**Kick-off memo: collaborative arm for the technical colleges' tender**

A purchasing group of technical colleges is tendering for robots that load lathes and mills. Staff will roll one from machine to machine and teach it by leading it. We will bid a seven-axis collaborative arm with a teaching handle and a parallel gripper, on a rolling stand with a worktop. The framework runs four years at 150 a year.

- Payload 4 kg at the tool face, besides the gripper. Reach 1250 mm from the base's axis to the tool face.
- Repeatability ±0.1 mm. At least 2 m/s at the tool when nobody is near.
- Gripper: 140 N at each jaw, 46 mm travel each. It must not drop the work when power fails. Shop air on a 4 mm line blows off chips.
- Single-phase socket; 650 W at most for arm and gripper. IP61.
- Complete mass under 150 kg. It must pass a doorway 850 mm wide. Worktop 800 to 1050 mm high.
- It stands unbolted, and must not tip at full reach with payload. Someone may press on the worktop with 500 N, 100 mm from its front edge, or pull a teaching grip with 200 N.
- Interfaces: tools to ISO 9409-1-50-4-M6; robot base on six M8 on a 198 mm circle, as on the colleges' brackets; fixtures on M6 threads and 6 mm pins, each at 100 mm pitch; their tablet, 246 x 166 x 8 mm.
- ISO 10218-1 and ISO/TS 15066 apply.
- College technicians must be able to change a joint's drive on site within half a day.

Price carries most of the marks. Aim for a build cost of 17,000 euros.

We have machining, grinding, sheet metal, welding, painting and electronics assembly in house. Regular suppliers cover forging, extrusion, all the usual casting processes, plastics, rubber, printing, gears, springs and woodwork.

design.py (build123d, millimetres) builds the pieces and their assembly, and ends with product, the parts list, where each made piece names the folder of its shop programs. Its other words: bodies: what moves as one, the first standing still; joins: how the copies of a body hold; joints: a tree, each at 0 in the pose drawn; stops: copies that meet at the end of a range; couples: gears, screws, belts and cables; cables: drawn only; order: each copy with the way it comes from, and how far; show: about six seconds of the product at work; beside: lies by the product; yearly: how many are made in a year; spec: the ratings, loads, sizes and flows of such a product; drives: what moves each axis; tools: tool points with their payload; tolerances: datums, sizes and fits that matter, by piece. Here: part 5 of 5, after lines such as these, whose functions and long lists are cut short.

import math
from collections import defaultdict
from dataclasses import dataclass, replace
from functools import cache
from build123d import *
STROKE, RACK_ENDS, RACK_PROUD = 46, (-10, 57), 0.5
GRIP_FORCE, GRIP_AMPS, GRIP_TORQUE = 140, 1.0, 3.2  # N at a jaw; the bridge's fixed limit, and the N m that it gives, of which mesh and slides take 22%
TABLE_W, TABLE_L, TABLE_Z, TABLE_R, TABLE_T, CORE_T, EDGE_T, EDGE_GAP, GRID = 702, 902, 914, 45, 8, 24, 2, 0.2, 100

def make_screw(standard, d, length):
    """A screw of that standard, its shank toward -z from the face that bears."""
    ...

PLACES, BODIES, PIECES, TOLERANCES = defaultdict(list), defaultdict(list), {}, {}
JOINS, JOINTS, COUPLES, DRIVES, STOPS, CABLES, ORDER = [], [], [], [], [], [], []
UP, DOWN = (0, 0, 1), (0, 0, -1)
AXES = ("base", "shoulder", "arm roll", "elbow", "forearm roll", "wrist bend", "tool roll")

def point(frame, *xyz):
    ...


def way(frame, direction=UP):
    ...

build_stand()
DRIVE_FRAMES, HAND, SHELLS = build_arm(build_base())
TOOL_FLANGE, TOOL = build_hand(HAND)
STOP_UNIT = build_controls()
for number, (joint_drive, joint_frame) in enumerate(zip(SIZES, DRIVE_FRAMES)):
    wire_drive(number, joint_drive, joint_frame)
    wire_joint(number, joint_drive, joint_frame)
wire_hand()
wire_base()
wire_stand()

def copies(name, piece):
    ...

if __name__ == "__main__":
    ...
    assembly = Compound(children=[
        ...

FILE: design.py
        *copies("Wood screw 5x30", make_screw("WOOD", 5, 30)),  # Wood screw 5x30
    ])

OVER_PICK, PICK = (-1, 13, 15, 60, -45, 41, -19), (-10, -9, 15, 57, -9, 35, -57)
OVER_PLACE, PLACE, GRIPPED = (-57, 0, -30, 64, -37, 19, -212), (-63, -31, -30, 65, -15, -5, -230), -200

product = {
    "name": "Seven-axis collaborative arm with gripper and stand",
    "yearly": 150,
    "pieces": PIECES,
    "bodies": dict(BODIES),
    "joins": JOINS,
    "joints": JOINTS,
    "couples": COUPLES,
    "stops": STOPS,
    "drives": DRIVES,
    "tolerances": TOLERANCES,
    "tools": [{"on": TOOL_FLANGE, "at": point(TOOL), "payload_kg": 4}],
    # Rails:  48 V from the control box's 650 W supply: black cable, the base's middle socket, then a red and a black core from board to board (J1 in, J2 out; red on pin 2, black on pin 1),
    #         1.5 mm2 as far as the elbow's board and 0.75 mm2 beyond. The motors' amperes are phase currents; the rail gives only the power, under 250 W for the arm
    #         held out level with its load and all brakes lifted. The controller plans each move to stay under 650 W, 13.5 A. What braking feeds back goes to the
    #         control box's 51 V chopper, and each board has a suppressor. Fuses: 0.75 A for each board's brake and logic, 8 A on the wrists' boards, 2 A in the handle.
    #         No lead fits both J1 and J2: they are male and female on the arm's boards, single-row and dual-row on the wrists', so that none is fed behind its fuse.
    #         12 V (gate driver) and 3.3 V (controller, CAN, encoder) come from two step-down converters on each servo board; 24 V, 1.6 A and 3.3 V on the handle's.
    # Motors: the bridge of the joint's own board, J5, orange cores: 13 A rated and 19 A peak (size 32), 9.2 and 14 A (25), 2.4 and 3.9 A (17); at most 40 V of back EMF
    #         at full speed. Each phase has a shunt of 3, 4 or 15 milliohms, read at its own pads by an amplifier of gain 20 about 1.65 V. Thermistor: J8, white lead.
    #         Gripper: H-bridge on the handle's board, J3, black lead. A resistor limits it to 1.0 A, 140 N at a jaw; a shunt gives the controller the current, for lighter grips.
    #         Its encoder and brake: J3, grey lead.
    # Brakes: two FETs in series on the joint's board, J6, blue lead, 48 V, 0.17 A at most; without current they hold. The gripper's, 48 V too, is let in once the current shows the grip's force.
    # Encoders: motor and output ring on one reader, SPI at J7, grey lead. Teaching buttons: J4 and J5 of the handle's board, grey leads; the end one on pins 1 and 2, the top one on 3 and 4.
    # Data:   CAN on the green cable, from the base's top socket from board to board (J3 in, J4 out). The tablet has its own cable to the control box.
    # Stop:   the button's two contacts go to the control box's safety relay, whose three 48 V lines run in the grey cable to the base's lowest socket, and on in the green one.
    #         The controller first ramps the arm down; 0.5 s later the relay drops all three, whatever it does. A takes the gate drivers' supply away, B their enable,
    #         and the third opens every brake's circuit. In the handle A opens a switch ahead of the gripper's bridge, and B shuts its 24 V converter down.
    #         No controller can hold a line up: each reads it through a transistor's gate or 100k. The 48 V stays on, so encoders and bus stay alive.
    # Release: the key switch on the base (two blue cores, then the grey cable) closes only the third line, and only while its key is held over. Then the one joint that is
    #         held down on the tablet lifts its brake. With that line up and A down, three FETs on each board short the motor's windings without the controller,
    #         so that a freed joint sinks at under 0.2 m/s at the jaws. Both buttons of either grip, held together, lift the gripper's brake through a gate of their own,
    #         in a stop too, and the jaws can be pushed open.
    "cables": CABLES,
    "order": ORDER,
    "beside": STOP_UNIT,
    "show": [{"move": dict(zip(AXES, OVER_PICK)), "seconds": 1.1}, {"move": dict(zip(AXES, PICK)), "seconds": 0.5}, {"move": {"grip": GRIPPED}, "seconds": 0.7},
             {"move": dict(zip(AXES, OVER_PICK)), "seconds": 0.5}, {"move": dict(zip(AXES, OVER_PLACE)), "seconds": 1.4}, {"move": dict(zip(AXES, PLACE)), "seconds": 0.5},
             {"move": {"grip": 0}, "seconds": 0.7}, {"move": dict(zip(AXES, OVER_PLACE)), "seconds": 0.5}, {"move": dict.fromkeys(AXES, 0), "seconds": 1.5}],
    # about 26.5 kg of arm and gripper, 76.5 of stand, 24 of table and 6.5 of empty control box, tablet and stop button
    "spec": {"grams": 133500, "volts": 48, "watts": 650, "mates": [["Tool flange-1", "PCD 50"], ["Base-1", "PCD 198"]],
             "work": [{"drive": "grip", "by": "motor", "out": "upper jaw", "travel": STROKE, "newtons": GRIP_FORCE, "rated": 1000 * GRIP_TORQUE}],
             "loads": [{"on": "Grip-1", "newtons": 200, "way": way(HAND)}, {"on": "Table top-1", "newtons": 500, "way": DOWN, "at": [0, -TABLE_L / 2 + GRID, TABLE_Z]}]},
}
